Small machine shops and university labs keep asking us for a rotary table they can build into their own machines and drive with a servo they already own. I'd like a hollow rotary platform gearbox in the catalogue: 130 mm frame, 18:1, with a clear 62 mm hole through the middle for cables and air hoses, which nothing turning may rub. We'd sell about 800 a year, without a motor, and it should cost us no more than €400 to build.

It has to take the usual 400 W servo: 60 mm flange, 50 mm pilot, four M5 screws on a 70 mm circle, plain 14 mm shaft 30 mm long, 1.27 N m at 3,000 rpm. Customers fit the motor themselves with hex keys. The base bolts down with four M8 screws on a 110 mm square and two 5 mm dowels, diagonally opposite, 60 mm across and 45 mm along from the table's axis. Fixtures use six M5 screws and two 5 mm dowels on a 104 mm circle. Leave two M2.5 threads, 19 mm apart, for a home sensor. Without the motor, keep it under 90 mm high, 180 mm long and 3 kg.

The table should give 20 N m in steady running and twice that in starts and stops, and carry 25 kg. The most it will see, one at a time, is 2,000 N pressing on it, 4,000 N sideways at its face, or 32 N m of tilt. Backlash should be 3 arcmin or less and run-out 0.03 mm or less. It should run 5,000 hours at full load indoors without regreasing, with gears and bearings closed to IP40.

## Design

## What the loads come to

At 95% efficiency the motor gives 1.27 × 18 × 0.95 = 21.7 N m at the table, against the 20 N m asked. The 95% is assumed and about 87% is the least that serves, so the drag of seals, preload and grease must be worked out. The input shaft carries 20 / (18 × 0.95) = 1.17 N m steadily and 2.34 N m in starts and stops. The table turns at 3,000 / 18 = 167 rpm.

The 4,000 N sideways load is the hard one. It acts at the table's face, so it also tips the bearing.

## Getting 18:1 round a 62 mm hole

| Drive | At the brief's limits | Result |
|---|---|---|
| Toothed belt | 10-tooth pulley, 3 mm pitch: the wheel has 180 teeth, 172 mm | Wider than the frame |
| Worm | Needs 20 / (1.27 × 18) = 87% efficiency | Sliding teeth rarely keep that, least of all from standstill |
| Pinion inside a ring | A 60 mm motor clears the hole only at 31 + 30 = 61 mm between axes, so the pitch circle is at least 129 mm | No room for a rim |
| Pinion outside a ring | 64 mm between axes; 121.7 mm over the tips | Chosen |

At 64 mm the input block clears the hole by 3 mm. The motor hangs on the base side, so that a large fixture can swing over it. The block passes between the mounting pads, which stand 70 mm apart.

The wheels have 11 and 198 teeth of module 0.6. Module 0.8 would mean 8 and 144 teeth, and 8 teeth leave almost no range between undercut and pointed tips. The helix is 11.5° over a 10 mm face, an overlap of 10 × sin 11.5° / (π × 0.6) = 1.06, so the load passes smoothly between few teeth.

At 20 N m the mesh carries 20 / 0.0606 = 330 N tangentially, 123 N radially and 67 N axially.

## One bearing on a sleeve that stands still

The cables need a fixed bore, so the bearing's inner ring sits on a fixed sleeve and its outer ring turns with the table.

Two thin ball bearings, 70 × 90 × 10, would stand 10 mm apart. With the load 16.5 mm from their middle, the nearer carries 4,000 × 21.5 / 10 = 8,600 N. At a rating of about 12 kN that is under 3 million turns, or 300 h.

A crossed roller bearing, 70 × 100 × 13, sees 4,000 + 2 × 66 N m / 0.085 m = 5,550 N. Its life is (20.1 / 5.55)^(10/3) = 73 million turns, about 7,300 h. With 352 N of tooth force and 0.45 × 312 N for the axial load of payload and teeth, it sees 6.05 kN and still lasts about 5,500 h, not counting the preload of up to 0.005 mm.

The sleeve has a wide foot under the bearing, held by six M4 screws from below. Their heads clear the 62 mm bore by 1 mm. At about 3 kN each they hold 18 × 0.15 = 2.7 kN by friction, so the foot also sits a nominal 0.015 mm tight in the housing, to take the rest there. The tolerances of the two seats, about 0.016 mm together, can use that up even cold. Downward load goes from the table's shoulder through the bearing into the foot, never through a nut.

## Holding the pinion and setting the mesh

The pinion overhangs, because a bearing beyond it would sit under the table. Two 40° angular contact bearings, back to back, carry it at points 2 × (6 + 14.25 × tan 40°) = 36 mm apart, the nearer 4.5 mm from the middle of the mesh. At the hub's mouth, bending on the pinion's root circle is 352 N × 5.5 mm / 21.4 mm³ = 90 MPa at 20 N m.

With fixed axes, an error of 0.05 mm in their distance would change the backlash by 2 × 0.05 × 0.371 / 60.6, or 2.1 arcmin, most of the allowance. Holding every piece closer costs more than one screw. So the input housing slides in a straight guide and an M3 screw feeds it in; 15° on the key is 0.9 arcmin. The screw stays as the stop against the teeth's push.

## Taking the motor's shaft

A jaw coupling adds length. Instead the input hub has a 14 mm socket with four slots, squeezed by a clamp ring. Its M4 screw at 4.4 N m pulls about 5.5 kN, and 0.15 × 5,500 × 0.014 = 11.5 N m of grip is ample for 2.34 N m, before counting the ring's leverage. An 8.5 mm hole in the motor adapter lets the key in. A spring pin keeps the slack ring in place until a motor is fitted.

## Keeping grease in

A rubbing lip of 120 mm would cost torque, and IP40 doesn't ask for one. The table's flange runs 0.2 mm inside a curb on the housing, with a grease groove, and a brim covers the curb at 0.4 mm. All three bearings are sealed.

## Materials and processes at 800 a year

A die-casting tool for the housing, at perhaps €30,000, adds €38 a piece in the first year, and every seat still needs machining. Plate, bar and tube serve the cost aim better.

| Piece | Material | Process and what it asks |
|---|---|---|
| Housing, input housing, motor adapter | 6061-T6 | Milled, anodised; rounded inside corners |
| Bearing cover | 6061-T6 | Milled |
| Bore sleeve, table | C45 | Turned from tube, ground, plated; relief grooves at the shoulders |
| Two ring nuts | C45 | Turned; thread and clamping face in one chucking |
| Ring gear, pinion | 16MnCr5 | Hobbed, case hardened, flanks ground by a gear grinder; open tooth ends |
| Input hub, clamp ring | 42CrMo4 | Turned from tempered bar, slit last |

Aluminium keeps the frame light; steel would weigh 2.9 times as much. The gear is a separate ring, so a plain ring is hardened, not the whole table. It is shrunk and bonded on the table, since an M3 head alone would fill the 5.5 mm between its bore and tooth roots.

The bearings, KM3 locknut, pins and screws are bought.

## Assembly and service

1. Shrink the gear on the table over its dowel. Press in the crossed roller bearing, fit its outer nut, then the sleeve and inner nut.
2. Press the pinion into the hub and the bearings on it, add the locknut, press this into the input housing and screw on the cover.
3. Grease the gear room, warm the housing, lower the table unit in and fit the six bore screws. One lies under the input block, so the block comes later.
4. Slide the input unit into mesh, set 1 arcmin at the tightest place and lock its four screws.
5. Fit the clamp ring, pin and screw, then the adapter.

The gearbox has no cables of its own. The user's pass through the sleeve, which flares to 66.5 mm at the table end. Grease is for life; the motor comes off with hex keys.

## Check

| Target | Verdict |
|---|---|
| 130 mm frame, 18:1, fixed 62 mm bore | Met: 198 / 11 = 18 |
| Motor, base, fixture and sensor patterns | Met: 50 mm pilot, M5 on 70 mm, 14 mm socket for shafts up to 34.5 mm long; M8 holes on 110 mm, dowels at 60 and 45 mm; M5 and dowels on 104 mm; M2.5 at 19 mm |
| Under 90 mm high, 180 mm long, 3 kg | Met: 81 mm, 159 mm, 2.6 kg |
| 20 N m, 40 N m in starts | To be tested: flank pressure estimated at 960 and 1,360 MPa at the pitch point, limit about 1,500; the worst contact point, uneven load, the pinion's notched root and its press fit are to be calculated first |
| 25 kg; 2,000 N; 4,000 N; 32 N m | Sleeve's hold missed when warm, and at the loosest fit even cold, with 2.7 kN of friction against 4,000 N: its fit or screws must change. Bearing and joint met by calculation: bearing static safety 27.7 / 6.4 = 4.3 with payload and the teeth's push in starts; the foot's joint opens at 18 kN × 16 mm = 288 N m, against 128 |
| Backlash 3 arcmin | To be tested all round; set to 1 at the tightest place |
| Run-out 0.03 mm | To be tested; the table's seats and face are ground in line |
| 5,000 h without regreasing | To be tested for teeth and grease; bearings reach about 5,500 h at the table, where preload has still to be counted, and, at 600 N, 26,000 h at the input |
| IP40 for gears and bearings | Met: running gaps 0.2 and 0.4 mm, too narrow for the 1 mm test wire |
| €400 | Not costed: pieces, bearings and gear grinding need quotes before release; served by stock material, a separate gear and an adjustable mesh |

Weak spots, still open; may the catalogue ask the first three things of users? Your answer isn't in yet:

- A servo's full threefold peak would overload the teeth, so its drive needs a torque limit.
- The gearbox can be driven backwards, so an unbalanced load needs a motor brake.
- The clamp's chamber is open at the key hole. That hole faces the bore side, so a machine plate over about 23 mm thick hides it, and the motor must be clamped first.
- The fixture's threads are only 6 mm deep, and the home sensor's 2.6 mm.
- The adapter's counterbores leave side walls of 0.5 mm.
- About 17 °C of warming takes up the foot's nominal tightness in the aluminium. Beyond that, a side load over 2.7 kN can shift the sleeve by the play that opens. A tighter foot or a stronger screw joint must cure this before release.

design.py (build123d, millimetres) builds the pieces and their assembly, and ends with product, the parts list, where each made piece names the folder of its shop programs. Its other words: bodies: what moves as one, the first standing still; joins: how the copies of a body hold; joints: a tree, each at 0 in the pose drawn; couples: gears, screws, belts and cables; order: each copy with the way it comes from, and how far; show: about six seconds of the product at work; stands: false if it is held, hung or bolted down; mounted: what a wall, door or bench holds; carries: the load of its use; yearly: how many are made in a year; spec: the ratings, loads, sizes and flows of such a product; tools: tool points with their payload; tolerances: datums, sizes and fits that matter, by piece.

FILE: design.py
"""Hollow rotary platform: 130 mm frame, 62 mm bore, 18:1, input for a 60 mm servo motor.

Every piece is built with its axis along Z and +Y towards the input.
Sizes named Z_ are depths from the mounting pads, positive towards the table.
"""
import math

from build123d import *


# Main sizes
FRAME = 130
BORE = 62
HEIGHT = 81
CENTRES = 64  # table axis to input axis
Z_MOTOR = -39
Z_TABLE = Z_MOTOR + HEIGHT
EDGE = 0.3  # broken edges
LEAD = 0.5  # lead-in chamfers
SLIP = 0.02  # off the shaft of a sliding pilot
PRESS = 0.02  # on the shaft of a press fit
RELIEF_W, RELIEF = 0.8, 0.2  # grooves at ground shoulders
GAP = 0.2  # running gaps that keep grease in and dust out

# Screws and holes
THREADS = {2.5: (0.45, 2.05), 3: (0.5, 2.5), 4: (0.7, 3.3), 5: (0.8, 4.2)}  # size: pitch, tap drill
SCREW = 4  # ISO 4762 M4, class 12.9
SCREW_CLEAR, SCREW_SINK = 4.5, 8
BORE_SCREW_L, SHORT_SCREW, LONG_SCREW = 10, 12, 20
FINE_PITCH = 1  # of the three nuts that clamp bearings
RUN_OUT_W, RUN_OUT = 1.5, 0.75  # grooves at the ends of their threads
DRILL_POINT = 118
REAM_STOCK, REAM_ROOM = 0.2, 1  # left by the drill, across and under the reamer

# Housing
FRAME_R, BLEND_R = 10, 5
PAD, PAD_R, PAD_EDGE = 30, 5, 0.4
Z_FACE, Z_PLATE, Z_BODY = 0.5, 11.5, 20
BODY_D = 141  # the round body behind the plate
BOLT_PITCH, BOLT_D = 110, 9  # for M8 bolts
DOWEL_D, DOWEL_ACROSS, DOWEL_ALONG = 5, 60, 45  # for ISO 2338 pins
HOUSING_DOWELS = [(DOWEL_ACROSS, -DOWEL_ALONG), (-DOWEL_ACROSS, DOWEL_ALONG)]
BORE_SCREWS, BORE_SCREW_PCD, BORE_SCREW_START = 6, 71, 90
POCKET_W, Z_POCKET = 9, 5.5
SENSOR_THREAD, SENSOR_PITCH, Z_SENSOR = 2.5, 19, 12.5
SENSOR_THREAD_DEPTH, SENSOR_DRILL_DEPTH, SENSOR_MOUTH = 2.6, 3.3, 0.1
CAVITY_D, Z_FLOOR = 123, 6.5  # room for the ring gear
RIM_D, Z_RIM = 88, 15  # rim that centres the sleeve
CURB_D, Z_CURB, ROOF_W = 126, 24.5, 20  # curb round the cavity, and its roof over the pinion
GUIDE_W, GUIDE_R, Z_GUIDE = 44, 6.5, 9.5  # guide in which the input unit slides into mesh
GUIDE_PLAY = 0.2  # across it
SLIDE_IN, SLIDE_OUT = 0.5, 1.5  # its travel each side of the meshed place
SETTING_THREAD, SETTING_L, Z_SETTING = 3, 6, 3.5  # ISO 4026 screw that sets the mesh: 15 degrees on it are 0.9 arcmin
PINION_ROOM, Z_PINION_ROOM = 11, 21

# Crossed roller bearing CRBH7013, 70 x 100 x 13, with one-piece rings; the outer ring turns
CROSS_D, CROSS_OD, CROSS_W = 70, 100, 13
ROLLER_D, ROLLERS, RACE_GAP = 5.5, 44, 1.4
CROSS_INNER_SHOULDER, CROSS_OUTER_SHOULDER = 78, 92
SLEEVE_FIT = 0.007  # h5, off the sleeve under the standing ring
TABLE_FIT = 0.015  # off the table's bore; with table and bearing paired by size, it turns the C1 clearance into 0 to 0.005 of preload
Z_CROSS = 19
Z_CROSS_END = Z_CROSS + CROSS_W

# Bore sleeve, and the nut that clamps the inner ring on it
Z_SLEEVE, Z_FLARE = 10, 32.5
FOOT_D, FOOT_FIT = 80, 0.015  # lightly tight in the housing, so that a radial load can't shift the mesh
FLARE_D, Z_SLEEVE_END = 66.5, 37  # the flared mouth eases cables
SLEEVE_THREAD_DEPTH, SLEEVE_DRILL_DEPTH = 6.6, 7.8
Z_SLEEVE_THREAD = Z_CROSS_END + LEAD
INNER_NUT_D, INNER_NUT_STEP = CROSS_OUTER_SHOULDER - 2 * GAP, 2  # its flange covers the rollers
SPANNER_HOLES, SPANNER_PCD, SPANNER_D, SPANNER_DEPTH = 4, 80, 4, 2

# Table, and the nut that clamps the outer ring in it
TABLE_D = 114
TABLE_PCD, TABLE_HOLES, TABLE_THREAD, TABLE_THREAD_DEPTH = 104, 6, 5, 6
TABLE_DOWEL_START, TABLE_DOWEL_DEPTH = 90, 6
GUARD_D, Z_GUARD = CAVITY_D - 2 * GAP, 20.5  # flange that runs inside the curb
GROOVE_W, GROOVE_DEPTH, Z_GROOVE = 1.3, 1.5, 22  # its grease groove
BRIM_GAP = 0.4  # over the curb: room for the bearing's width tolerance and the table's tilt under load
Z_BRIM, Z_BRIM_END = Z_CURB + BRIM_GAP, 26  # brim that reaches over the curb
SKIRT_D, SHRINK, STOP_D = 108, 0.04, 118  # the gear's seat, its interference and its shoulder
PIN_D, PIN_LENGTH, PIN_DEPTH, PIN_PCD = 3, 8, 4, 112.6  # ISO 2338 pin between table and gear
PIN_SLOT_W, PIN_SLOT_R, PIN_SLOT_DEPTH = PIN_D + 0.1, 0.5, PIN_LENGTH - PIN_DEPTH + LEAD  # its slot in the gear
OUTER_NUT_D, OUTER_NUT_W, NOSE_D, NOSE_L = 102, 6.5, 99, 1
NUT_SLOTS, NUT_SLOT_W, NUT_SLOT_DEPTH = 4, 6, 2
Z_TABLE_THREAD = Z_CROSS - RUN_OUT_W

# Helical stage, 18:1; the backlash is 1.7 arcmin at the table, and is set by sliding the input unit.
# Both wheels are hobbed with stock and case hardened; a gear grinder outside the shop then finishes their flanks to these sizes, at ISO 1328 grade 5.
MODULE, HELIX, PRESSURE_ANGLE = 0.6, 11.5, 20
PINION_TEETH, GEAR_TEETH = 11, 198
PINION_SHIFT, GEAR_SHIFT = 0.65, -0.63  # keep the contact clear of the pinion's base circle
PINION_ADDENDUM = 0.8  # modules; the short tips keep a land of 0.28
BACKLASH = 0.015  # each wheel is thinned by it
CROWN, TIP_RELIEF = 0.004, 0.004  # ground along the pinion's teeth and on the gear's tips; too small to draw
RATIO = GEAR_TEETH / PINION_TEETH
Z_GEAR, GEAR_W = 9.5, 10
Z_GEAR_END = Z_GEAR + GEAR_W
Z_PINION, PINION_W = 9, 11
SHANK_D, SHANK_L = 7.5, 10.5
CENTRE_D, CENTRE_ANGLE = 2, 60  # the pinion is hobbed and ground between these centres

# Input housing
BLOCK, BLOCK_R = 60, 5
Z_JOINT = -17.5
SPIGOT_W, Z_SPIGOT = GUIDE_W - GUIDE_PLAY, 5  # square, so that the guide clocks the block
CHAMBER_D, Z_PILOT = 49, -22  # the adapter's bore and the pilot that enters it
BLOCK_SCREW_PITCH, BLOCK_SCREW_CLEAR = 48, 4.8  # wide holes for setting the mesh
Z_BLOCK_SCREW = Z_FLOOR - SHORT_SCREW
BLOCK_THREAD_DEPTH = 9

# Two 40 degree angular contact bearings 7203-B, back to back: they carry the shaft at points 36 apart, the nearer 4.5 from the mesh
JOURNAL_D, BALL_OD, BALL_W, BALL_PITCH_D = 17, 40, 12, 28.5
BALL_GAP, BALL_TRACK = 0.2, 0.7  # between the rings of a ball bearing
JOURNAL_FIT, BLOCK_FIT = 0.002, 0.005  # close to j6, and K6; the two fits lightly preload the matched pair
BALL_OUTER_SHOULDER = 35
Z_REAR = -20
Z_FRONT = Z_REAR + BALL_W
Z_FRONT_END = Z_FRONT + BALL_W
LOCKNUT_D, LOCKNUT_FACE_D, LOCKNUT_W, LOCKNUT_SLOT_W, LOCKNUT_SLOT_DEPTH = 28, 24, 5, 4, 2  # DIN 981 KM3

# Bearing cover
COVER_W, COVER_R, COVER_T, COVER_NOSE_D = 43, 6, 3, 39.8
COVER_GAP = 0.6  # under its flange, so that the screws bear on the outer rings at any width
Z_COVER = Z_SPIGOT + COVER_GAP
Z_COVER_END = Z_COVER + COVER_T
COVER_THREAD, COVER_SCREW_L, COVER_SCREW_PITCH, COVER_THREAD_DEPTH = 3, 10, 33, 7.5
COVER_CLEAR, COVER_SINK = 3.4, 6.72  # for ISO 10642 M3

# Motor adapter: 60 mm servo flange, pilot 50 H7, four M5 on a 70 mm circle
MOTOR_PILOT_D, MOTOR_PILOT_DEPTH = 50, 7
MOTOR_PCD, MOTOR_THREAD = 70, 5
MOTOR_THREAD_DEPTH = 10
ADAPTER_L = Z_JOINT - Z_MOTOR
ADAPTER_SCREW_X, ADAPTER_SCREW_Y, ADAPTER_SINK_DEPTH = 51, 31, 8.5
ACCESS_D = 8.5

# Input hub: socket 14 H7 for a motor shaft up to 34.5 long
SOCKET_D, Z_SOCKET = 14, Z_MOTOR + 35
Z_HUB = -32.5
COLLET_D = JOURNAL_D - SLIP
COLLAR_D = 22
HUB_SLOT_W, HUB_SLOT_ANGLE = 0.6, -24
HUB_SLOT_DEPTH = 11
SOCKET_RELIEF_D = 14.2  # behind the slots, where the bearings squeeze the socket
Z_HUB_THREAD = Z_FRONT_END + LEAD
SHANK_BORE_DEPTH = 12  # blind, so that no grease reaches the motor

# Clamp ring
RING_D = 39
RING_W = 10
SLIT_W, SLIT_END, RING_ANGLE = 1.2, 15.2, -4
RING_FLAT, RING_FLAT_ANGLE = 17.5, 30  # balances the screw's side
CLAMP_OFFSET = 14
CLAMP_SEAT, CLAMP_POCKET_W = 4, 7.5  # from the slit to the screw's head, and the head's pocket
Z_CLAMP = Z_HUB + RING_W / 2
KEEPER_D, KEEPER_L = 2, 10  # ISO 8752 spring pin, pressed flush into the flat; it reaches 1 into a finger of the hub and keeps the slack ring in place
KEEPER_WALL, KEEPER_SLIT = 0.4, 0.2  # as fitted; free, the pin is 2.3 to 2.4 across
KEEPER_HOLE_D = 2.3  # in the finger
KEEPER_ANGLE = RING_ANGLE + RING_FLAT_ANGLE


def turned(points, corners=()):
    """A half section through points (radius, z), with chamfers (radius, z, size) at corners."""
    with BuildSketch(Plane.XZ) as section:
        with BuildLine():
            Polyline(*points, close=True)
        make_face()
        for r, z, size in corners:
            chamfer(section.vertices().sort_by_distance((r, z, 0))[0], size)
    return section.sketch


def point_length(d):
    return d / 2 / math.tan(math.radians(DRILL_POINT / 2))


def drill_depth(size, thread_depth):
    """Full depth of the tap drill under a blind thread."""
    return thread_depth + 3 * THREADS[size][0]


def blind_hole(d, depth, drill, drilled, flat=False, mouth=EDGE):
    """A tapped or reamed hole down from z = 0: chamfered mouth, d to depth, and the drilled hole under it."""
    tip = drilled + (0 if flat else point_length(drill))
    with BuildPart() as hole:
        revolve(turned([(0, 0), (d / 2 + mouth, 0), (d / 2, -mouth), (d / 2, -depth), (drill / 2, -depth), (drill / 2, -drilled), (0, -tip)]), Axis.Z)
    return hole.part


def tapped_hole(size, depth):
    return blind_hole(size, depth, THREADS[size][1], drill_depth(size, depth))


def reamed_hole(d, depth, drill):
    return blind_hole(d, depth, drill, depth + REAM_ROOM)


def up(z):
    """A face at z that looks along +Z."""
    return Plane.XY.offset(z)


def down(z):
    """A face at z that looks along -Z; its y is the piece's -Y."""
    return Plane((0, 0, z), x_dir=(1, 0, 0), z_dir=(0, 0, -1))


def polar(r, angle):
    return (r * math.cos(math.radians(angle)), r * math.sin(math.radians(angle)))


def outward(r, angle, z):
    """A face at radius r that looks away from the axis."""
    return Plane((*polar(r, angle), z), x_dir=(0, 0, 1), z_dir=(*polar(1, angle), 0))


def pitch_radius(teeth):
    return teeth * MODULE / math.cos(math.radians(HELIX)) / 2


def tip_radius(teeth, shift, addendum=1):
    return pitch_radius(teeth) + MODULE * (addendum + shift)


def twist(teeth, length):
    """Degrees by which a tooth winds round the axis over that length."""
    return math.degrees(length * math.tan(math.radians(HELIX)) / pitch_radius(teeth))


def helical_teeth(teeth, shift, width, hand):
    """A solid involute wheel from z = 0 to width, with a tooth on +X at z = 0; hand is 1 for right, -1 for left."""
    normal = math.radians(PRESSURE_ANGLE)
    across = math.atan(math.tan(normal) / math.cos(math.radians(HELIX)))
    pitch, tip = pitch_radius(teeth), tip_radius(teeth, shift)
    base, root = pitch * math.cos(across), tip - 2.25 * MODULE
    involute = lambda angle: math.tan(angle) - angle
    at_base = (math.pi / 2 + 2 * shift * math.tan(normal)) / teeth - BACKLASH / (2 * pitch) + involute(across)
    half = lambda r: math.degrees(at_base - involute(math.acos(min(base / r, 1))))
    foot = root + 0.3 * MODULE  # the root's radius ends here
    radii = [foot + (tip - foot) * k / 6 for k in range(7)]
    step = 360 / teeth
    gap = step / 2 - half(foot)
    corner = [(foot, 1), (root + 0.07 * MODULE, 0.8), (root, 0.4)]  # the hob's rounded tip: radius, and share of the gap
    floor = [(r, -share) for r, share in corner] + corner[::-1]
    with BuildSketch() as outline:
        with BuildLine():
            for a in (k * step for k in range(teeth)):
                Spline(*[polar(r, a - half(r)) for r in radii])
                ThreePointArc(polar(tip, a - half(tip)), polar(tip, a), polar(tip, a + half(tip)))
                Spline(*[polar(r, a + half(r)) for r in reversed(radii)])
                Spline(*[polar(r, a + step / 2 + share * gap) for r, share in floor])
        make_face()
    return Solid.extrude_linear_with_rotation(outline.face(), (0, 0, 0), (0, 0, width), hand * twist(teeth, width))


def housing_outline(raised=False):
    """The plate with the lobe under the input block; raised: the round body behind it."""
    with BuildSketch() as outline:
        RectangleRounded(FRAME, FRAME, FRAME_R)
        if raised:
            Circle(BODY_D / 2, mode=Mode.INTERSECT)
        with Locations((0, CENTRES)):
            RectangleRounded(BLOCK, BLOCK, BLOCK_R)  # behind the plate it closes the pinion's room
        fillet([v for v in outline.vertices() if abs(abs(v.X) - BLOCK / 2) < 0.001 and CENTRES - BLEND_R < v.Y < CENTRES + BLEND_R], BLEND_R)
    return outline.sketch


def curb_outline():
    """The curb round the gear cavity, with the roof over the pinion."""
    with BuildSketch() as outline:
        Circle(CURB_D / 2)
        with Locations((0, CENTRES)):
            RectangleRounded(ROOF_W, ROOF_W, BLEND_R)
        fillet([v for v in outline.vertices() if CENTRES - ROOF_W / 2 < v.Y < CURB_D / 2], BLEND_R)
    return outline.sketch


def guide_outline():
    with BuildSketch() as outline:
        with Locations((0, CENTRES + (SLIDE_OUT - SLIDE_IN) / 2)):
            RectangleRounded(GUIDE_W, GUIDE_W + SLIDE_IN + SLIDE_OUT, GUIDE_R)
    return outline.sketch


def make_housing():
    with BuildPart() as housing:
        extrude(housing_outline(), Z_PLATE, dir=(0, 0, 1))
        extrude(housing_outline(raised=True).moved(Pos(0, 0, Z_PLATE)), Z_BODY - Z_PLATE, dir=(0, 0, 1))
        chamfer(housing.edges().group_by(Axis.Z)[-1], EDGE)
        extrude(curb_outline().moved(Pos(0, 0, Z_BODY)), Z_CURB - Z_BODY, dir=(0, 0, 1))
        chamfer(housing.edges().group_by(Axis.Z)[-1], EDGE)

        # The face is relieved between four mounting pads
        with BuildSketch():
            Rectangle(2 * FRAME, 2 * FRAME)
            with GridLocations(FRAME, FRAME, 2, 2):
                RectangleRounded(2 * PAD, 2 * PAD, PAD_R, mode=Mode.SUBTRACT)
        extrude(amount=Z_FACE, mode=Mode.SUBTRACT)
        chamfer(housing.edges().group_by(Axis.Z)[0], PAD_EDGE)

        # Bore, seat of the sleeve, and gear cavity
        seat, rim, cavity = FOOT_D / 2, RIM_D / 2, CAVITY_D / 2
        revolve(turned([(0, 0), (BORE / 2, 0), (BORE / 2, Z_SLEEVE), (seat, Z_SLEEVE), (seat, Z_RIM), (rim, Z_RIM), (rim, Z_FLOOR), (cavity, Z_FLOOR),
                        (cavity, Z_CURB - EDGE), (cavity + EDGE, Z_CURB), (0, Z_CURB)], [(seat, Z_RIM, LEAD)]), Axis.Z, mode=Mode.SUBTRACT)

        # Pockets and holes for the bore screws; the edge of bore and pockets is chamfered
        with BuildSketch():
            with PolarLocations((BORE_SCREW_PCD - POCKET_W) / 2, BORE_SCREWS, BORE_SCREW_START):
                SlotCenterToCenter(POCKET_W, POCKET_W)
        extrude(amount=Z_POCKET, mode=Mode.SUBTRACT)
        face = housing.faces().filter_by(Plane.XY).group_by(Axis.Z)[1].sort_by(SortBy.AREA)[-1]
        chamfer(face.inner_wires()[0].edges(), EDGE)
        with PolarLocations(BORE_SCREW_PCD / 2, BORE_SCREWS, BORE_SCREW_START):
            Hole(SCREW_CLEAR / 2, Z_BODY)

        # Guide for the input unit, room for the pinion, and thread for the screw that sets the mesh
        extrude(guide_outline(), Z_GUIDE, dir=(0, 0, 1), mode=Mode.SUBTRACT)
        chamfer(housing.edges(Select.LAST).group_by(Axis.Z)[0], LEAD)
        with BuildSketch():
            with Locations((0, CENTRES)):
                SlotCenterToCenter(2 * SLIDE_OUT, PINION_ROOM, rotation=90)
        extrude(amount=Z_PINION_ROOM, mode=Mode.SUBTRACT)
        with Locations(Plane((0, CENTRES + BLOCK / 2, Z_SETTING), x_dir=(1, 0, 0), z_dir=(0, 1, 0))):
            CounterSinkHole(SETTING_THREAD / 2, SETTING_THREAD / 2 + EDGE, (BLOCK - GUIDE_W) / 2, 90)

        # Bolt and dowel holes of the machine face, countersunk at both ends
        with Locations(down(0), up(Z_PLATE)):
            with GridLocations(BOLT_PITCH, BOLT_PITCH, 2, 2):
                CounterSinkHole(BOLT_D / 2, BOLT_D / 2 + EDGE, Z_PLATE, 90)
        with Locations(*HOUSING_DOWELS):
            with Locations(down(0), up(Z_PLATE)):
                CounterSinkHole(DOWEL_D / 2, DOWEL_D / 2 + EDGE, Z_PLATE, 90)

        # Threads for the input housing: through the floor by the gear, blind in the lobe
        for x in (-BLOCK_SCREW_PITCH / 2, BLOCK_SCREW_PITCH / 2):
            with Locations(Location(down(Z_FACE)) * Pos(x, BLOCK_SCREW_PITCH / 2 - CENTRES)):
                CounterSinkHole(SCREW / 2, SCREW / 2 + EDGE, Z_FLOOR - Z_FACE, 90)
            with Locations(Location(down(Z_FACE)) * Pos(x, -BLOCK_SCREW_PITCH / 2 - CENTRES)):
                add(tapped_hole(SCREW, BLOCK_THREAD_DEPTH), mode=Mode.SUBTRACT)

        # Threads for a home sensor's bracket
        with Locations(Plane((0, -FRAME / 2, Z_SENSOR), x_dir=(1, 0, 0), z_dir=(0, -1, 0))):
            with GridLocations(SENSOR_PITCH, 0, 2, 1):
                add(blind_hole(SENSOR_THREAD, SENSOR_THREAD_DEPTH, THREADS[SENSOR_THREAD][1], SENSOR_DRILL_DEPTH, flat=True, mouth=SENSOR_MOUTH), mode=Mode.SUBTRACT)
    return housing.part


def make_bore_sleeve():
    """Its foot is shrunk into the housing and held down by the bore screws; the bearing's inner ring stands on the foot."""
    bore, flare, foot, seat, thread = BORE / 2, FLARE_D / 2, (FOOT_D + FOOT_FIT) / 2, (CROSS_D - SLEEVE_FIT) / 2, CROSS_D / 2
    neck, run_out, seat_end = thread - RELIEF, thread - RUN_OUT, Z_SLEEVE_THREAD - RUN_OUT_W
    with BuildPart() as sleeve:
        revolve(turned([(bore, Z_SLEEVE), (foot, Z_SLEEVE), (foot, Z_CROSS), (neck, Z_CROSS), (neck, Z_CROSS + RELIEF_W), (seat, Z_CROSS + RELIEF_W), (seat, seat_end),
                        (run_out, seat_end), (run_out, Z_SLEEVE_THREAD), (thread, Z_SLEEVE_THREAD), (thread, Z_SLEEVE_END), (flare, Z_SLEEVE_END), (bore, Z_FLARE)],
                       [(bore, Z_SLEEVE, EDGE), (foot, Z_SLEEVE, LEAD), (foot, Z_CROSS, (FOOT_D - CROSS_INNER_SHOULDER) / 2), (thread, Z_SLEEVE_END, LEAD)]), Axis.Z)
        with Locations(down(Z_SLEEVE)):
            with PolarLocations(BORE_SCREW_PCD / 2, BORE_SCREWS, BORE_SCREW_START):
                add(blind_hole(SCREW, SLEEVE_THREAD_DEPTH, THREADS[SCREW][1], SLEEVE_DRILL_DEPTH, flat=True), mode=Mode.SUBTRACT)
    return sleeve.part


def make_inner_ring_nut():
    """It bears on the bearing's inner ring alone, whatever that ring's width."""
    thread, shoulder, flange, step = CROSS_D / 2, CROSS_INNER_SHOULDER / 2, INNER_NUT_D / 2, Z_CROSS_END + INNER_NUT_STEP
    with BuildPart() as nut:
        revolve(turned([(thread, Z_CROSS_END), (shoulder, Z_CROSS_END), (shoulder, step), (flange, step), (flange, Z_SLEEVE_END), (thread, Z_SLEEVE_END)],
                       [(shoulder, Z_CROSS_END, EDGE), (flange, step, EDGE), (flange, Z_SLEEVE_END, EDGE)]), Axis.Z)
        with Locations(up(Z_SLEEVE_END)):
            with PolarLocations(SPANNER_PCD / 2, SPANNER_HOLES):
                Hole(SPANNER_D / 2, SPANNER_DEPTH)
    return nut.part


def make_table():
    """The seats of bearing and gear, their shoulders, the face and the fixture's recess are ground in line, so that the table runs true."""
    thread, seat, recess, skirt = OUTER_NUT_D / 2, (CROSS_OD - TABLE_FIT) / 2, CROSS_OUTER_SHOULDER / 2, (SKIRT_D + SHRINK) / 2
    stop, guard, brim, rim = STOP_D / 2, GUARD_D / 2, CURB_D / 2, TABLE_D / 2
    neck, relieved, groove, run_out = SKIRT_D / 2 - RELIEF, CROSS_OD / 2 + RELIEF, guard - GROOVE_DEPTH, thread + RELIEF
    outside = [(skirt, Z_GEAR), (skirt, Z_GEAR_END - RELIEF_W), (neck, Z_GEAR_END - RELIEF_W), (neck, Z_GEAR_END), (stop, Z_GEAR_END), (stop, Z_GUARD), (guard, Z_GUARD),
               (guard, Z_GROOVE), (groove, Z_GROOVE), (groove, Z_GROOVE + GROOVE_W), (guard, Z_GROOVE + GROOVE_W), (guard, Z_BRIM), (brim, Z_BRIM), (brim, Z_BRIM_END), (rim, Z_BRIM_END), (rim, Z_TABLE)]
    inside = [(recess, Z_TABLE), (recess, Z_CROSS_END), (relieved, Z_CROSS_END), (relieved, Z_CROSS_END - RELIEF_W), (seat, Z_CROSS_END - RELIEF_W), (seat, Z_CROSS),
              (run_out, Z_CROSS), (run_out, Z_TABLE_THREAD), (thread, Z_TABLE_THREAD), (thread, Z_GEAR)]
    with BuildPart() as table:
        revolve(turned([*outside, *inside], [(skirt, Z_GEAR, LEAD), (guard, Z_GUARD, EDGE), (brim, Z_BRIM_END, EDGE), (rim, Z_TABLE, LEAD), (recess, Z_TABLE, LEAD), (seat, Z_CROSS, EDGE)]), Axis.Z)

        # Threads and dowel holes for the fixture
        with Locations(up(Z_TABLE)):
            with PolarLocations(TABLE_PCD / 2, TABLE_HOLES):
                add(tapped_hole(TABLE_THREAD, TABLE_THREAD_DEPTH), mode=Mode.SUBTRACT)
            with PolarLocations(TABLE_PCD / 2, 2, TABLE_DOWEL_START):
                add(reamed_hole(DOWEL_D, TABLE_DOWEL_DEPTH, DOWEL_D - REAM_STOCK), mode=Mode.SUBTRACT)

        # Pin hole for the ring gear
        with Locations(Location(down(Z_GEAR_END)) * Pos(PIN_PCD / 2, 0)):
            add(reamed_hole(PIN_D, PIN_DEPTH, PIN_D - REAM_STOCK), mode=Mode.SUBTRACT)
    return table.part


def make_outer_ring_nut():
    """It bears on the bearing's outer ring alone, whatever that ring's width."""
    bore, nose, thread, back = CROSS_OUTER_SHOULDER / 2, NOSE_D / 2, OUTER_NUT_D / 2, Z_CROSS - OUTER_NUT_W
    with BuildPart() as nut:
        revolve(turned([(bore, back), (thread, back), (thread, Z_CROSS - NOSE_L), (nose, Z_CROSS - NOSE_L), (nose, Z_CROSS), (bore, Z_CROSS)],
                       [(bore, back, EDGE), (thread, back, LEAD), (thread, Z_CROSS - NOSE_L, LEAD), (bore, Z_CROSS, EDGE)]), Axis.Z)
        with BuildSketch(up(back)):
            with PolarLocations(thread, NUT_SLOTS):
                Rectangle(4 * (thread - bore), NUT_SLOT_W)
        extrude(amount=NUT_SLOT_DEPTH, mode=Mode.SUBTRACT)
    return nut.part


def pin_slot():
    """A slot down from z = 0 that ends round the origin and runs towards -X, with a rounded floor and a chamfered mouth."""
    with BuildPart() as slot:
        with BuildSketch():
            SlotCenterPoint((-PIN_SLOT_W, 0), (0, 0), PIN_SLOT_W)
        extrude(amount=-PIN_SLOT_DEPTH)
        fillet(slot.edges().group_by(Axis.Z)[0], PIN_SLOT_R)
        with BuildSketch():
            SlotCenterPoint((-PIN_SLOT_W, 0), (0, 0), PIN_SLOT_W + 2 * EDGE)
        extrude(amount=-2 * EDGE, taper=45)
    return slot.part


def make_ring_gear():
    """Left-hand teeth on a plain ring, which is shrunk and bonded on the table's ground skirt and takes its roundness from it."""
    bore = SKIRT_D / 2
    with BuildPart() as gear:
        with Locations((0, 0, Z_GEAR)):
            add(helical_teeth(GEAR_TEETH, GEAR_SHIFT, GEAR_W, -1))
        revolve(turned([(0, Z_GEAR), (bore + EDGE, Z_GEAR), (bore, Z_GEAR + EDGE), (bore, Z_GEAR_END - EDGE), (bore + EDGE, Z_GEAR_END), (0, Z_GEAR_END)]), Axis.Z, mode=Mode.SUBTRACT)

        # The pin's slot is open to the bore, so that the skirt alone centres the ring
        with Locations((PIN_PCD / 2, 0, Z_GEAR_END)):
            add(pin_slot(), mode=Mode.SUBTRACT)
    return gear.part


def make_pinion():
    """Right-hand teeth run through the whole length, so that hob and wheel pass clear and the core has no step.
    On the shank they are cut down to wide lands, which are pressed into the hub and stiffen the core where it bends most."""
    shank, tip, length = (SHANK_D + PRESS) / 2, tip_radius(PINION_TEETH, PINION_SHIFT, PINION_ADDENDUM), SHANK_L + PINION_W
    centre, depth = CENTRE_D / 2, CENTRE_D / 2 / math.tan(math.radians(CENTRE_ANGLE / 2))
    stop = SHANK_L - EDGE  # the cone from here seats in the hub's chamfer
    with BuildPart() as pinion:
        revolve(turned([(0, depth), (centre, 0), (shank, 0), (shank, stop), (tip, stop + tip - shank), (tip, length), (centre, length), (0, length - depth)],
                       [(shank, 0, LEAD), (tip, length, EDGE)]), Axis.Z)
        add(helical_teeth(PINION_TEETH, PINION_SHIFT, length, 1), mode=Mode.INTERSECT)
    return pinion.part


def make_input_hub():
    socket, collet, collar, journal, thread, hole = SOCKET_D / 2, COLLET_D / 2, COLLAR_D / 2, (JOURNAL_D + JOURNAL_FIT) / 2, JOURNAL_D / 2, SHANK_D / 2
    neck, run_out, stop, journal_end = thread - RELIEF, thread - RUN_OUT, Z_HUB + RING_W, Z_HUB_THREAD - RUN_OUT_W
    relieved, grip_end, floor = SOCKET_RELIEF_D / 2, Z_HUB + HUB_SLOT_DEPTH, Z_PINION - SHANK_BORE_DEPTH
    with BuildPart() as hub:
        revolve(turned([(socket, Z_HUB), (collet, Z_HUB), (collet, stop), (collar, stop), (collar, Z_REAR), (neck, Z_REAR), (neck, Z_REAR + RELIEF_W),
                        (journal, Z_REAR + RELIEF_W), (journal, journal_end), (run_out, journal_end), (run_out, Z_HUB_THREAD), (thread, Z_HUB_THREAD), (thread, Z_PINION),
                        (hole, Z_PINION), (hole, floor + RELIEF_W + LEAD), (hole + RELIEF / 2, floor + RELIEF_W), (hole + RELIEF / 2, floor), (0, floor),
                        (0, Z_SOCKET), (relieved, Z_SOCKET), (relieved, grip_end + LEAD), (socket, grip_end)],
                       [(socket, Z_HUB, EDGE), (collet, Z_HUB, EDGE), (collar, stop, EDGE), (thread, Z_PINION, LEAD), (hole, Z_PINION, EDGE)]), Axis.Z)
        with BuildSketch(up(Z_HUB)):
            Rectangle(2 * COLLAR_D, HUB_SLOT_W)
            Rectangle(HUB_SLOT_W, 2 * COLLAR_D)
        extrude(amount=HUB_SLOT_DEPTH, mode=Mode.SUBTRACT)
        with Locations(outward(collet, KEEPER_ANGLE - HUB_SLOT_ANGLE, Z_CLAMP)):
            Hole(KEEPER_HOLE_D / 2, collet)
    return hub.part


def make_bearing_cover():
    """Its nose clamps both outer rings against the input housing's shoulder."""
    nose = COVER_NOSE_D / 2
    with BuildPart() as cover:
        with BuildSketch(up(Z_COVER)):
            RectangleRounded(COVER_W, COVER_W, COVER_R)
        extrude(amount=COVER_T)
        chamfer(cover.edges().group_by(Axis.Z)[-1], EDGE)
        revolve(turned([(0, Z_FRONT_END), (nose, Z_FRONT_END), (nose, Z_COVER), (0, Z_COVER)], [(nose, Z_FRONT_END, EDGE)]), Axis.Z)
        with Locations(up(Z_COVER_END)):
            CounterSinkHole(BALL_OUTER_SHOULDER / 2, BALL_OUTER_SHOULDER / 2 + EDGE, Z_COVER_END - Z_FRONT_END, 90)
            with GridLocations(COVER_SCREW_PITCH, COVER_SCREW_PITCH, 2, 2):
                CounterSinkHole(COVER_CLEAR / 2, COVER_SINK / 2, COVER_T, 90)
    return cover.part


def make_input_housing():
    seat, shoulder, pilot = (BALL_OD - BLOCK_FIT) / 2, BALL_OUTER_SHOULDER / 2, (CHAMBER_D - SLIP) / 2
    with BuildPart() as block:
        with BuildSketch(up(Z_JOINT)):
            RectangleRounded(BLOCK, BLOCK, BLOCK_R)
        extrude(amount=Z_FACE - Z_JOINT)
        chamfer(block.edges().filter_by(Plane.XY), EDGE)

        # Spigot for the guide, and pilot for the adapter
        with BuildSketch(up(Z_FACE)):
            RectangleRounded(SPIGOT_W, SPIGOT_W, GUIDE_R)
        extrude(amount=Z_SPIGOT - Z_FACE)
        chamfer(block.edges().group_by(Axis.Z)[-1], EDGE)
        revolve(turned([(0, Z_PILOT), (pilot, Z_PILOT), (pilot, Z_JOINT), (0, Z_JOINT)], [(pilot, Z_PILOT, LEAD)]), Axis.Z)

        # One seat for both bearings, open towards the pinion, and the threads for its cover
        revolve(turned([(0, Z_PILOT), (shoulder, Z_PILOT), (shoulder, Z_REAR), (seat, Z_REAR), (seat, Z_SPIGOT - EDGE), (seat + EDGE, Z_SPIGOT), (0, Z_SPIGOT)]), Axis.Z, mode=Mode.SUBTRACT)
        with Locations(up(Z_SPIGOT)):
            with GridLocations(COVER_SCREW_PITCH, COVER_SCREW_PITCH, 2, 2):
                add(tapped_hole(COVER_THREAD, COVER_THREAD_DEPTH), mode=Mode.SUBTRACT)

        with Locations(down(Z_JOINT)):
            with GridLocations(BLOCK_SCREW_PITCH, BLOCK_SCREW_PITCH, 2, 2):
                CounterBoreHole(BLOCK_SCREW_CLEAR / 2, SCREW_SINK / 2, Z_BLOCK_SCREW - Z_JOINT, Z_FACE - Z_JOINT)
            with GridLocations(ADAPTER_SCREW_X, ADAPTER_SCREW_Y, 2, 2):
                add(tapped_hole(SCREW, BLOCK_THREAD_DEPTH), mode=Mode.SUBTRACT)
    return block.part


def make_motor_adapter():
    pilot, chamber, floor = MOTOR_PILOT_D / 2, CHAMBER_D / 2, Z_MOTOR + MOTOR_PILOT_DEPTH
    with BuildPart() as adapter:
        with BuildSketch(up(Z_MOTOR)):
            RectangleRounded(BLOCK, BLOCK, BLOCK_R)
        extrude(amount=ADAPTER_L)
        chamfer(adapter.edges().filter_by(Plane.XY), EDGE)
        revolve(turned([(0, Z_MOTOR), (pilot + EDGE, Z_MOTOR), (pilot, Z_MOTOR + EDGE), (pilot, floor), (chamber, floor), (chamber, Z_JOINT - LEAD), (chamber + LEAD, Z_JOINT), (0, Z_JOINT)]), Axis.Z, mode=Mode.SUBTRACT)

        with Locations(down(Z_MOTOR)):
            with PolarLocations(MOTOR_PCD / 2, 4, 45):
                add(tapped_hole(MOTOR_THREAD, MOTOR_THREAD_DEPTH), mode=Mode.SUBTRACT)
            with GridLocations(ADAPTER_SCREW_X, ADAPTER_SCREW_Y, 2, 2):
                CounterBoreHole(SCREW_CLEAR / 2, SCREW_SINK / 2, ADAPTER_SINK_DEPTH, ADAPTER_L)
                CounterSinkHole(SCREW_CLEAR / 2, SCREW_SINK / 2 + EDGE, ADAPTER_SINK_DEPTH, 90)  # these chamfers nick the flange's edge

        # The key reaches the clamp screw through this hole
        with Locations(Plane((-CLAMP_OFFSET, -BLOCK / 2, Z_CLAMP), x_dir=(1, 0, 0), z_dir=(0, -1, 0))):
            CounterSinkHole(ACCESS_D / 2, ACCESS_D / 2 + EDGE, BLOCK / 2, 90)
    return adapter.part


def make_clamp_ring():
    bore, rim = JOURNAL_D / 2, RING_D / 2
    with BuildPart() as ring:
        revolve(turned([(bore, 0), (rim, 0), (rim, RING_W), (bore, RING_W)], [(r, z, EDGE) for r in (bore, rim) for z in (0, RING_W)]), Axis.Z)

        # Slit, open on the screw's side and ending in a round relief, and the balancing flat
        with BuildSketch():
            with Locations((SLIT_END - rim, 0)):
                SlotCenterToCenter(RING_D, SLIT_W)
            with PolarLocations(RING_FLAT, 1, RING_FLAT_ANGLE):
                Rectangle(rim, RING_D, align=(Align.MIN, Align.CENTER))
        extrude(amount=RING_W, mode=Mode.SUBTRACT)

        # Clamp screw: a pocket for its head and clearance on one side of the slit, thread on the other
        seat = Plane((-CLAMP_OFFSET, -CLAMP_SEAT, RING_W / 2), x_dir=(1, 0, 0), z_dir=(0, -1, 0))
        with BuildSketch(seat):
            SlotCenterPoint((-rim / 2, 0), (0, 0), CLAMP_POCKET_W)
        extrude(amount=rim, mode=Mode.SUBTRACT)
        with Locations(seat):
            Hole(SCREW_CLEAR / 2, CLAMP_SEAT)
            Hole(SCREW / 2, RING_D)

        # Reamed hole for the keeper pin
        with Locations(outward(RING_FLAT, RING_FLAT_ANGLE, RING_W / 2)):
            CounterSinkHole(KEEPER_D / 2, KEEPER_D / 2 + EDGE, RING_FLAT, 90)
    return ring.part


def make_cap_screw(length):
    """ISO 4762 M4."""
    shank, head, key = SCREW / 2, 3.5, 3
    with BuildPart() as screw:
        revolve(turned([(0, -length), (shank, -length), (shank, 0), (head, 0), (head, SCREW), (0, SCREW)], [(shank, -length, 0.45), (head, SCREW, 0.4)]), Axis.Z)
        with BuildSketch(up(SCREW)):
            RegularPolygon(key / 2, 6, major_radius=False)
        extrude(amount=-2.2, mode=Mode.SUBTRACT)
    return screw.part


def make_countersunk_screw():
    """ISO 10642 M3."""
    shank, head, key = COVER_THREAD / 2, COVER_SINK / 2, 2
    with BuildPart() as screw:
        revolve(turned([(0, -COVER_SCREW_L), (shank, -COVER_SCREW_L), (shank, shank - head), (head, 0), (0, 0)], [(shank, -COVER_SCREW_L, EDGE)]), Axis.Z)
        with BuildSketch():
            RegularPolygon(key / 2, 6, major_radius=False)
        extrude(amount=-1.3, mode=Mode.SUBTRACT)
    return screw.part


def make_setting_screw():
    """ISO 4026 M3."""
    shank, key = SETTING_THREAD / 2, 1.5
    with BuildPart() as screw:
        revolve(turned([(0, -SETTING_L), (shank, -SETTING_L), (shank, 0), (0, 0)], [(shank, -SETTING_L, 0.36)]), Axis.Z)
        with BuildSketch():
            RegularPolygon(key / 2, 6, major_radius=False)
        extrude(amount=-2, mode=Mode.SUBTRACT)
    return screw.part


def make_locknut():
    """DIN 981 KM3; its bevelled face bears on the inner ring."""
    thread, face, outside = JOURNAL_D / 2, LOCKNUT_FACE_D / 2, LOCKNUT_D / 2
    with BuildPart() as nut:
        revolve(turned([(thread, 0), (face, 0), (outside, (outside - face) * math.tan(math.radians(30))), (outside, LOCKNUT_W), (thread, LOCKNUT_W)], [(outside, LOCKNUT_W, EDGE)]), Axis.Z)
        with BuildSketch():
            with PolarLocations(outside, 4):
                Rectangle(2 * LOCKNUT_SLOT_DEPTH, LOCKNUT_SLOT_W)
        extrude(amount=LOCKNUT_W, mode=Mode.SUBTRACT)
    return nut.part


def make_dowel_pin(d, length):
    """ISO 2338 m6."""
    with BuildPart() as pin:
        Cylinder(d / 2, length, align=(Align.CENTER, Align.CENTER, Align.MIN))
        chamfer(pin.edges().filter_by(GeomType.CIRCLE), d / 10)
    return pin.part


def make_spring_pin():
    """ISO 8752, as fitted."""
    outside, bore = KEEPER_D / 2, KEEPER_D / 2 - KEEPER_WALL
    with BuildPart() as pin:
        revolve(turned([(bore, 0), (outside, 0), (outside, KEEPER_L), (bore, KEEPER_L)], [(outside, z, KEEPER_WALL / 2) for z in (0, KEEPER_L)]), Axis.Z)
        Box(KEEPER_SLIT, KEEPER_D, KEEPER_L, align=(Align.CENTER, Align.MIN, Align.MIN), mode=Mode.SUBTRACT)
    return pin.part


def make_ball_inner_ring():
    bore, outside = JOURNAL_D / 2, (BALL_PITCH_D - BALL_GAP) / 2
    with BuildPart() as ring:
        revolve(turned([(bore, 0), (outside, 0), (outside, BALL_W), (bore, BALL_W)], [(bore, 0, LEAD), (bore, BALL_W, LEAD)]), Axis.Z)
        with Locations((0, 0, BALL_W / 2)):
            Torus(outside, BALL_TRACK)
    return ring.part


def make_ball_outer_ring():
    """With its two seals, which lie a little under the faces."""
    bore, outside, sunk = (BALL_PITCH_D + BALL_GAP) / 2, BALL_OD / 2, 0.2
    seal = (outside + bore) / 2
    with BuildPart() as ring:
        revolve(turned([(bore, sunk), (seal, sunk), (seal, 0), (outside, 0), (outside, BALL_W), (seal, BALL_W), (seal, BALL_W - sunk), (bore, BALL_W - sunk)],
                       [(outside, 0, LEAD), (outside, BALL_W, LEAD)]), Axis.Z)
        with Locations((0, 0, BALL_W / 2)):
            Torus(bore - BALL_GAP, BALL_TRACK + 0.02, mode=Mode.SUBTRACT)
    return ring.part


def make_crossed_inner_ring():
    """With its rollers, whose axes lean 45 degrees in and out by turns."""
    bore, pitch, middle = CROSS_D / 2, (CROSS_D + CROSS_OD) / 4, CROSS_W / 2
    land, vee = pitch - RACE_GAP / 2, (ROLLER_D - 0.1) / math.sqrt(2)
    mouth = vee - RACE_GAP / 2
    with BuildPart() as ring:
        revolve(turned([(bore, 0), (land, 0), (land, middle - mouth), (pitch - vee, middle), (land, middle + mouth), (land, CROSS_W), (bore, CROSS_W)], [(bore, 0, LEAD), (bore, CROSS_W, LEAD)]), Axis.Z)
        with Locations(*[Rot(0, 0, k * 360 / ROLLERS) * Pos(pitch, 0, middle) * Rot(0, 45 if k % 2 else -45, 0) for k in range(ROLLERS)]):
            Cylinder(ROLLER_D / 2, ROLLER_D - 0.4)
    return ring.part


def make_crossed_outer_ring():
    """With its two seals."""
    outside, pitch, middle = CROSS_OD / 2, (CROSS_D + CROSS_OD) / 4, CROSS_W / 2
    land, vee = pitch + RACE_GAP / 2, (ROLLER_D + 0.08) / math.sqrt(2)
    mouth, lip = vee - RACE_GAP / 2, pitch - RACE_GAP / 2 + 0.05
    half = [(outside, 0), (land, 0), (land, EDGE), (lip, EDGE), (lip, 1), (land, 1), (land, middle - mouth)]
    with BuildPart() as ring:
        revolve(turned([*half, (pitch + vee, middle), *[(r, CROSS_W - z) for r, z in reversed(half)]], [(outside, 0, LEAD), (outside, CROSS_W, LEAD)]), Axis.Z)
    return ring.part

AXIS_HEIGHT = CENTRES + BLOCK / 2
OUTPUT = Location((0, 0, AXIS_HEIGHT), (-90, 0, 0))
INPUT = OUTPUT * Pos(0, CENTRES, 0)
CLAMP = INPUT * Pos(0, 0, Z_HUB) * Rot(0, 0, RING_ANGLE)
# A tooth of the pinion points into the gap that the gear has on the line of centres.
PINION_ANGLE = -90 - twist(PINION_TEETH, Z_GEAR - Z_PINION + SHANK_L)

if __name__ == "__main__":
    bore_screw, short_screw, long_screw = (make_cap_screw(length) for length in (BORE_SCREW_L, SHORT_SCREW, LONG_SCREW))
    cover_screw = make_countersunk_screw()
    bore_screws = PolarLocations(BORE_SCREW_PCD / 2, BORE_SCREWS, BORE_SCREW_START).locations
    block_screws = GridLocations(BLOCK_SCREW_PITCH, BLOCK_SCREW_PITCH, 2, 2).locations
    cover_screws = GridLocations(COVER_SCREW_PITCH, COVER_SCREW_PITCH, 2, 2).locations
    adapter_screws = GridLocations(ADAPTER_SCREW_X, ADAPTER_SCREW_Y, 2, 2).locations
    assembly = Compound(children=[
        OUTPUT * make_housing(),  # Housing-1
        OUTPUT * make_bore_sleeve(),  # Bore sleeve-1
        *[OUTPUT * place * Location(down(Z_POCKET)) * bore_screw for place in bore_screws],  # Bore screw
        OUTPUT * Pos(0, 0, Z_CROSS) * make_crossed_inner_ring(),  # Crossed roller inner ring-1
        OUTPUT * Pos(0, 0, Z_CROSS) * make_crossed_outer_ring(),  # Crossed roller outer ring-1
        OUTPUT * make_inner_ring_nut(),  # Inner ring nut-1
        OUTPUT * make_outer_ring_nut(),  # Outer ring nut-1
        OUTPUT * make_table(),  # Table-1
        OUTPUT * make_ring_gear(),  # Ring gear-1
        OUTPUT * Pos(PIN_PCD / 2, 0, Z_GEAR_END + PIN_DEPTH - PIN_LENGTH) * make_dowel_pin(PIN_D, PIN_LENGTH),  # Dowel pin-1
        INPUT * make_input_housing(),  # Input housing-1
        *[INPUT * place * Location(down(Z_BLOCK_SCREW)) * short_screw for place in block_screws],  # Input housing screw
        INPUT * Pos(0, SPIGOT_W / 2 + SETTING_L, Z_SETTING) * Rot(-90, 0, 0) * make_setting_screw(),  # Setting screw-1
        INPUT * Pos(0, 0, Z_FRONT) * make_ball_outer_ring(),  # Front bearing outer ring-1
        INPUT * Pos(0, 0, Z_FRONT) * make_ball_inner_ring(),  # Front bearing inner ring-1
        INPUT * Pos(0, 0, Z_REAR) * make_ball_outer_ring(),  # Rear bearing outer ring-1
        INPUT * Pos(0, 0, Z_REAR) * make_ball_inner_ring(),  # Rear bearing inner ring-1
        INPUT * Pos(0, 0, Z_FRONT_END) * make_locknut(),  # Locknut-1
        INPUT * make_bearing_cover(),  # Bearing cover-1
        *[INPUT * place * Pos(0, 0, Z_COVER_END) * cover_screw for place in cover_screws],  # Cover screw
        INPUT * Rot(0, 0, HUB_SLOT_ANGLE) * make_input_hub(),  # Input hub-1
        INPUT * Pos(0, 0, Z_PINION - SHANK_L) * Rot(0, 0, PINION_ANGLE) * make_pinion(),  # Pinion-1
        CLAMP * make_clamp_ring(),  # Clamp ring-1
        CLAMP * Pos(-CLAMP_OFFSET, -CLAMP_SEAT, RING_W / 2) * Rot(90, 0, 0) * short_screw,  # Clamp screw-1
        INPUT * Location(outward(RING_FLAT - KEEPER_L, KEEPER_ANGLE, Z_CLAMP)) * make_spring_pin(),  # Keeper pin-1
        INPUT * make_motor_adapter(),  # Motor adapter-1
        *[INPUT * place * Location(down(Z_MOTOR + ADAPTER_SINK_DEPTH)) * long_screw for place in adapter_screws],  # Adapter screw
    ])


def copies(name, count):
    return [f"{name}-{k + 1}" for k in range(count)]


def fine_thread(male, d, start, end):
    return [{"male": male, "d": d, "pitch": FINE_PITCH, "from": [0, 0, start], "to": [0, 0, end]}]


def fit(d, z, band):
    return {"at": [0, 0, z], "d": d, "size": band}


ALUMINIUM, GEAR_STEEL = "aluminium 6061-T6", "case-hardening steel 16MnCr5"
SHORT = {"bought": f"ISO4762 M{SCREW}x{SHORT_SCREW}", "finish": "blackened steel"}
BEARING = {"material": "bearing steel 100Cr6", "finish": "steel"}
CROSSED = {"bought": "sealed crossed roller bearing CRBH7013 A UU C1 P4, 70 x 100 x 13, C 20.1 kN, C0 27.7 kN", **BEARING}
ANGULAR = {"bought": "sealed angular contact ball bearing 7203-B, universally matched UO, 17 x 40 x 12, C 10 kN, C0 5.5 kN", **BEARING}
TABLE_SIDE, MOTOR_SIDE = [0, 1, 0], [0, -1, 0]
TABLE_FACE = [0, Z_TABLE, AXIS_HEIGHT]
TORQUE, TILT_MOMENT, MOTOR_TORQUE = 20, 32, 1.27  # N m; the motor is the user's 400 W servo, whose drive limits starts and stops to twice TORQUE
AXIAL_LOAD, RADIAL_LOAD = 2000, 4000  # N
CLAMP_WAY = [-math.sin(math.radians(-RING_ANGLE)), 0, math.cos(math.radians(RING_ANGLE))]
KEEPER_WAY = [math.cos(math.radians(KEEPER_ANGLE)), 0, -math.sin(math.radians(KEEPER_ANGLE))]

# The platform is sold without motor, sensor or cable, so it has no drives and no electrics of its own.
product = {
    "name": "Hollow rotary platform, 130 mm, 18:1",
    "yearly": 800,
    "pieces": {
        "Housing": {"folder": "housing", "material": ALUMINIUM, "finish": "black anodised", "inside": "aluminium"},
        "Bore sleeve": {"folder": "bore_sleeve", "material": "steel C45", "finish": "zinc steel", "threads": fine_thread(True, CROSS_D, Z_SLEEVE_THREAD, Z_SLEEVE_END)},
        "Inner ring nut": {"folder": "inner_ring_nut", "material": "steel C45", "finish": "blackened steel", "threads": fine_thread(False, CROSS_D, Z_CROSS_END, Z_SLEEVE_END)},
        "Table": {"folder": "table", "material": "steel C45", "finish": "nickel", "threads": fine_thread(False, OUTER_NUT_D, Z_GEAR, Z_TABLE_THREAD)},
        "Outer ring nut": {"folder": "outer_ring_nut", "material": "steel C45", "finish": "blackened steel", "threads": fine_thread(True, OUTER_NUT_D, Z_CROSS - OUTER_NUT_W, Z_CROSS - NOSE_L)},
        "Ring gear": {"folder": "ring_gear", "material": GEAR_STEEL, "finish": "steel"},
        "Pinion": {"folder": "pinion", "material": GEAR_STEEL, "finish": "steel"},
        "Input hub": {"folder": "input_hub", "material": "alloy steel 42CrMo4", "finish": "blackened steel", "threads": fine_thread(True, JOURNAL_D, Z_HUB_THREAD, Z_PINION)},
        "Bearing cover": {"folder": "bearing_cover", "material": ALUMINIUM, "finish": "aluminium"},
        "Input housing": {"folder": "input_housing", "material": ALUMINIUM, "finish": "black anodised"},
        "Motor adapter": {"folder": "motor_adapter", "material": ALUMINIUM, "finish": "aluminium", "inside": "black anodised"},
        "Clamp ring": {"folder": "clamp_ring", "material": "alloy steel 42CrMo4", "finish": "nickel"},
        "Crossed roller inner ring": {**CROSSED, "grams": 190},
        "Crossed roller outer ring": {**CROSSED, "grams": 190},
        "Front bearing inner ring": {**ANGULAR, "grams": 32},
        "Front bearing outer ring": {**ANGULAR, "grams": 33},
        "Rear bearing inner ring": {**ANGULAR, "grams": 32},
        "Rear bearing outer ring": {**ANGULAR, "grams": 33},
        "Locknut": {"bought": "locknut DIN 981 KM3, M17 x 1", "material": "steel C45", "finish": "steel", "threads": fine_thread(False, JOURNAL_D, 0, LOCKNUT_W)},
        "Dowel pin": {"bought": f"ISO2338 {PIN_D}x{PIN_LENGTH}"},
        "Keeper pin": {"bought": f"slotted spring pin ISO 8752, {KEEPER_D} x {KEEPER_L}", "material": "spring steel", "finish": "blackened steel"},
        # Set with thread locker: the M4 screws at 2.4 N m, the cover screws at 0.6, the locknut at 8, the inner ring nut at 80 and the outer at 110
        "Bore screw": {"bought": f"ISO4762 M{SCREW}x{BORE_SCREW_L}", "finish": "blackened steel"},
        "Input housing screw": SHORT,
        "Adapter screw": {"bought": f"ISO4762 M{SCREW}x{LONG_SCREW}", "finish": "blackened steel"},
        "Cover screw": {"bought": f"ISO10642 M{COVER_THREAD}x{COVER_SCREW_L}", "finish": "blackened steel"},
        "Setting screw": {"bought": f"ISO4026 M{SETTING_THREAD}x{SETTING_L}", "finish": "blackened steel"},
        # Delivered dry and slack: the user tightens it to 4.4 N m once the motor's shaft is in the socket
        "Clamp screw": SHORT,
    },
    "bodies": {
        "frame": ["Housing-1"],
        "table": ["Table-1", "Ring gear-1", "Crossed roller outer ring-1", "Outer ring nut-1", "Dowel pin-1"],
        "input shaft": ["Input hub-1", "Pinion-1", "Front bearing inner ring-1", "Rear bearing inner ring-1", "Locknut-1", "Clamp ring-1", "Clamp screw-1", "Keeper pin-1"],
    },
    "joins": [
        ["Pinion-1", "Input hub-1", "press"],
        ["Ring gear-1", "Table-1", "press"],
        ["Ring gear-1", "Table-1", "glue"],  # a bonded shrink fit: retaining compound (Loctite 648) keeps the thin ring from creeping round under the mesh
        ["Bore sleeve-1", "Housing-1", "press"],
        ["Crossed roller outer ring-1", "Table-1", "press"],
        ["Front bearing inner ring-1", "Input hub-1", "press"],
        ["Rear bearing inner ring-1", "Input hub-1", "press"],
        ["Front bearing outer ring-1", "Input housing-1", "press"],
        ["Rear bearing outer ring-1", "Input housing-1", "press"],
        ["Clamp ring-1", "Input hub-1", "clamp"],
        ["Keeper pin-1", "Clamp ring-1", "press"],
        ["Setting screw-1", "Housing-1", "glue"],  # it isn't tightened, so thread locker alone keeps it set
    ],
    "joints": [
        {"name": "table", "type": "hinge", "on": "frame", "moves": "table", "at": [0, Z_CROSS + CROSS_W / 2, AXIS_HEIGHT], "axis": TABLE_SIDE},
        {"name": "input", "type": "hinge", "on": "frame", "moves": "input shaft", "at": [0, Z_FRONT, AXIS_HEIGHT - CENTRES], "axis": TABLE_SIDE},
    ],
    "couples": [{"follows": "table", "drive": "input", "ratio": -1 / RATIO, "between": ["Ring gear-1", "Pinion-1"]}],
    "tools": [{"on": "Table-1", "at": TABLE_FACE, "payload_kg": 25}],
    "order": [
        {"group": "table unit", "steps": [
            {"put": ["Table-1"]},
            {"put": ["Dowel pin-1"], "from": MOTOR_SIDE, "travel": 20},
            {"put": ["Ring gear-1"], "from": MOTOR_SIDE, "travel": 15},  # degreased and warmed to 120 C, it drops on the degreased skirt, which is wetted with retaining compound
            {"put": ["Crossed roller outer ring-1", "Crossed roller inner ring-1"], "from": MOTOR_SIDE, "travel": 30},  # picked to suit the seat, which is gauged with the gear on
            {"put": ["Outer ring nut-1"], "from": MOTOR_SIDE, "travel": 15},
            {"put": ["Bore sleeve-1"], "from": MOTOR_SIDE, "travel": 35},
            {"put": ["Inner ring nut-1"], "from": TABLE_SIDE, "travel": 15},
        ]},
        {"group": "spindle", "steps": [
            {"put": ["Input hub-1"]},
            {"put": ["Pinion-1"], "from": TABLE_SIDE, "travel": 15},
            {"put": ["Rear bearing inner ring-1", "Rear bearing outer ring-1"], "from": TABLE_SIDE, "travel": 45},
            {"put": ["Front bearing inner ring-1", "Front bearing outer ring-1"], "from": TABLE_SIDE, "travel": 35},
            {"put": ["Locknut-1"], "from": TABLE_SIDE, "travel": 20},
        ]},
        {"group": "input unit", "steps": [
            {"put": ["Input housing-1"]},
            {"put": ["@spindle"], "from": TABLE_SIDE, "travel": 45},  # pressed in by its outer rings
            {"put": ["Bearing cover-1"], "from": TABLE_SIDE, "travel": 20},
            {"put": copies("Cover screw", 4), "from": TABLE_SIDE, "travel": 25},
        ]},
        {"put": ["Housing-1"]},
        # Greased for life: 15 g of lithium EP grease, NLGI 2, go on the teeth, into the pinion's room and into the table's groove
        {"put": ["@table unit"], "from": TABLE_SIDE, "travel": 20},  # with the housing warmed to 70 C, the foot drops in and turns to its holes
        {"put": copies("Bore screw", BORE_SCREWS), "from": MOTOR_SIDE, "travel": 20},
        {"put": ["@input unit"], "path": [[0, 0, -SLIDE_OUT], [0, -25, 0]]},
        # The setting screw feeds the input unit in to 1 arcmin of backlash at the tightest place; it stays as the stop that takes the teeth's push
        {"put": ["Setting screw-1"], "from": [0, 0, -1], "travel": 15},
        {"put": copies("Input housing screw", 4), "from": MOTOR_SIDE, "travel": 45},
        {"put": ["Clamp ring-1"], "from": MOTOR_SIDE, "travel": 15},
        {"put": ["Keeper pin-1"], "from": KEEPER_WAY, "travel": 15},
        {"put": ["Clamp screw-1"], "from": CLAMP_WAY, "travel": 30},
        {"put": ["Motor adapter-1"], "from": MOTOR_SIDE, "travel": 20},
        {"put": copies("Adapter screw", 4), "from": MOTOR_SIDE, "travel": 35},
    ],
    "show": [
        {"move": {"input": 90 * RATIO}, "seconds": 1.8},
        {"move": {"input": 180 * RATIO}, "seconds": 1.8},
        {"move": {"input": 360 * RATIO}, "seconds": 2.4},
    ],
    # The seats of wheels and bearings are drawn at the middle of their bands
    "tolerances": {
        "Ring gear": {"features": [fit(SKIRT_D, Z_GEAR + GEAR_W / 2, "JS5")]},
        "Table": {"features": [fit(SKIRT_D + SHRINK, Z_GEAR + GEAR_W / 2, "js5"), fit(CROSS_OD - TABLE_FIT, Z_CROSS + CROSS_W / 2, "JS6")]},
        "Pinion": {"features": [fit(SHANK_D + PRESS, SHANK_L / 2, "js6")]},
        "Input hub": {"features": [fit(SHANK_D, Z_PINION - SHANK_L / 2, "JS6"), fit(JOURNAL_D + JOURNAL_FIT, Z_FRONT, "js6")]},
        "Input housing": {"features": [fit(BALL_OD - BLOCK_FIT, Z_FRONT, "JS6")]},
        "Housing": {"features": [fit(FOOT_D, (Z_SLEEVE + Z_RIM) / 2, "JS6")]},
        "Bore sleeve": {"features": [fit(FOOT_D + FOOT_FIT, (Z_SLEEVE + Z_RIM) / 2, "js5"), fit(CROSS_D - SLEEVE_FIT, Z_CROSS + CROSS_W / 2, "js5")]},
    },
    "stands": False,
    "mounted": ["Housing-1"],
    "carries": [{"on": ["Table-1"], "newtons": AXIAL_LOAD, "way": MOTOR_SIDE}],
    "spec": {
        "size": [FRAME, HEIGHT, FRAME / 2 + AXIS_HEIGHT],
        "grams": 2600,
        "ip": 40,  # holds for gears and bearings; the clamp's chamber is open at its access hole
        "mates": [["Motor adapter-1", f"PCD {MOTOR_PCD}"], ["Housing-1", f"holes {BOLT_PITCH}"], ["Table-1", f"PCD {TABLE_PCD}"]],
        "work": [{"drive": "input", "by": "motor", "out": "table", "travel": 360 / RATIO, "newtons": 1000 * TORQUE, "rated": round(1000 * MOTOR_TORQUE)}],
        "loads": [
            {"joint": "table", "newton_metres": TORQUE},
            {"on": "Table-1", "newtons": RADIAL_LOAD, "way": [0, 0, -1]},
            {"on": "Table-1", "newtons": round(1000 * TILT_MOMENT / (TABLE_PCD / 2)), "way": MOTOR_SIDE, "at": [TABLE_PCD / 2, Z_TABLE, AXIS_HEIGHT]},
        ],
    },
}
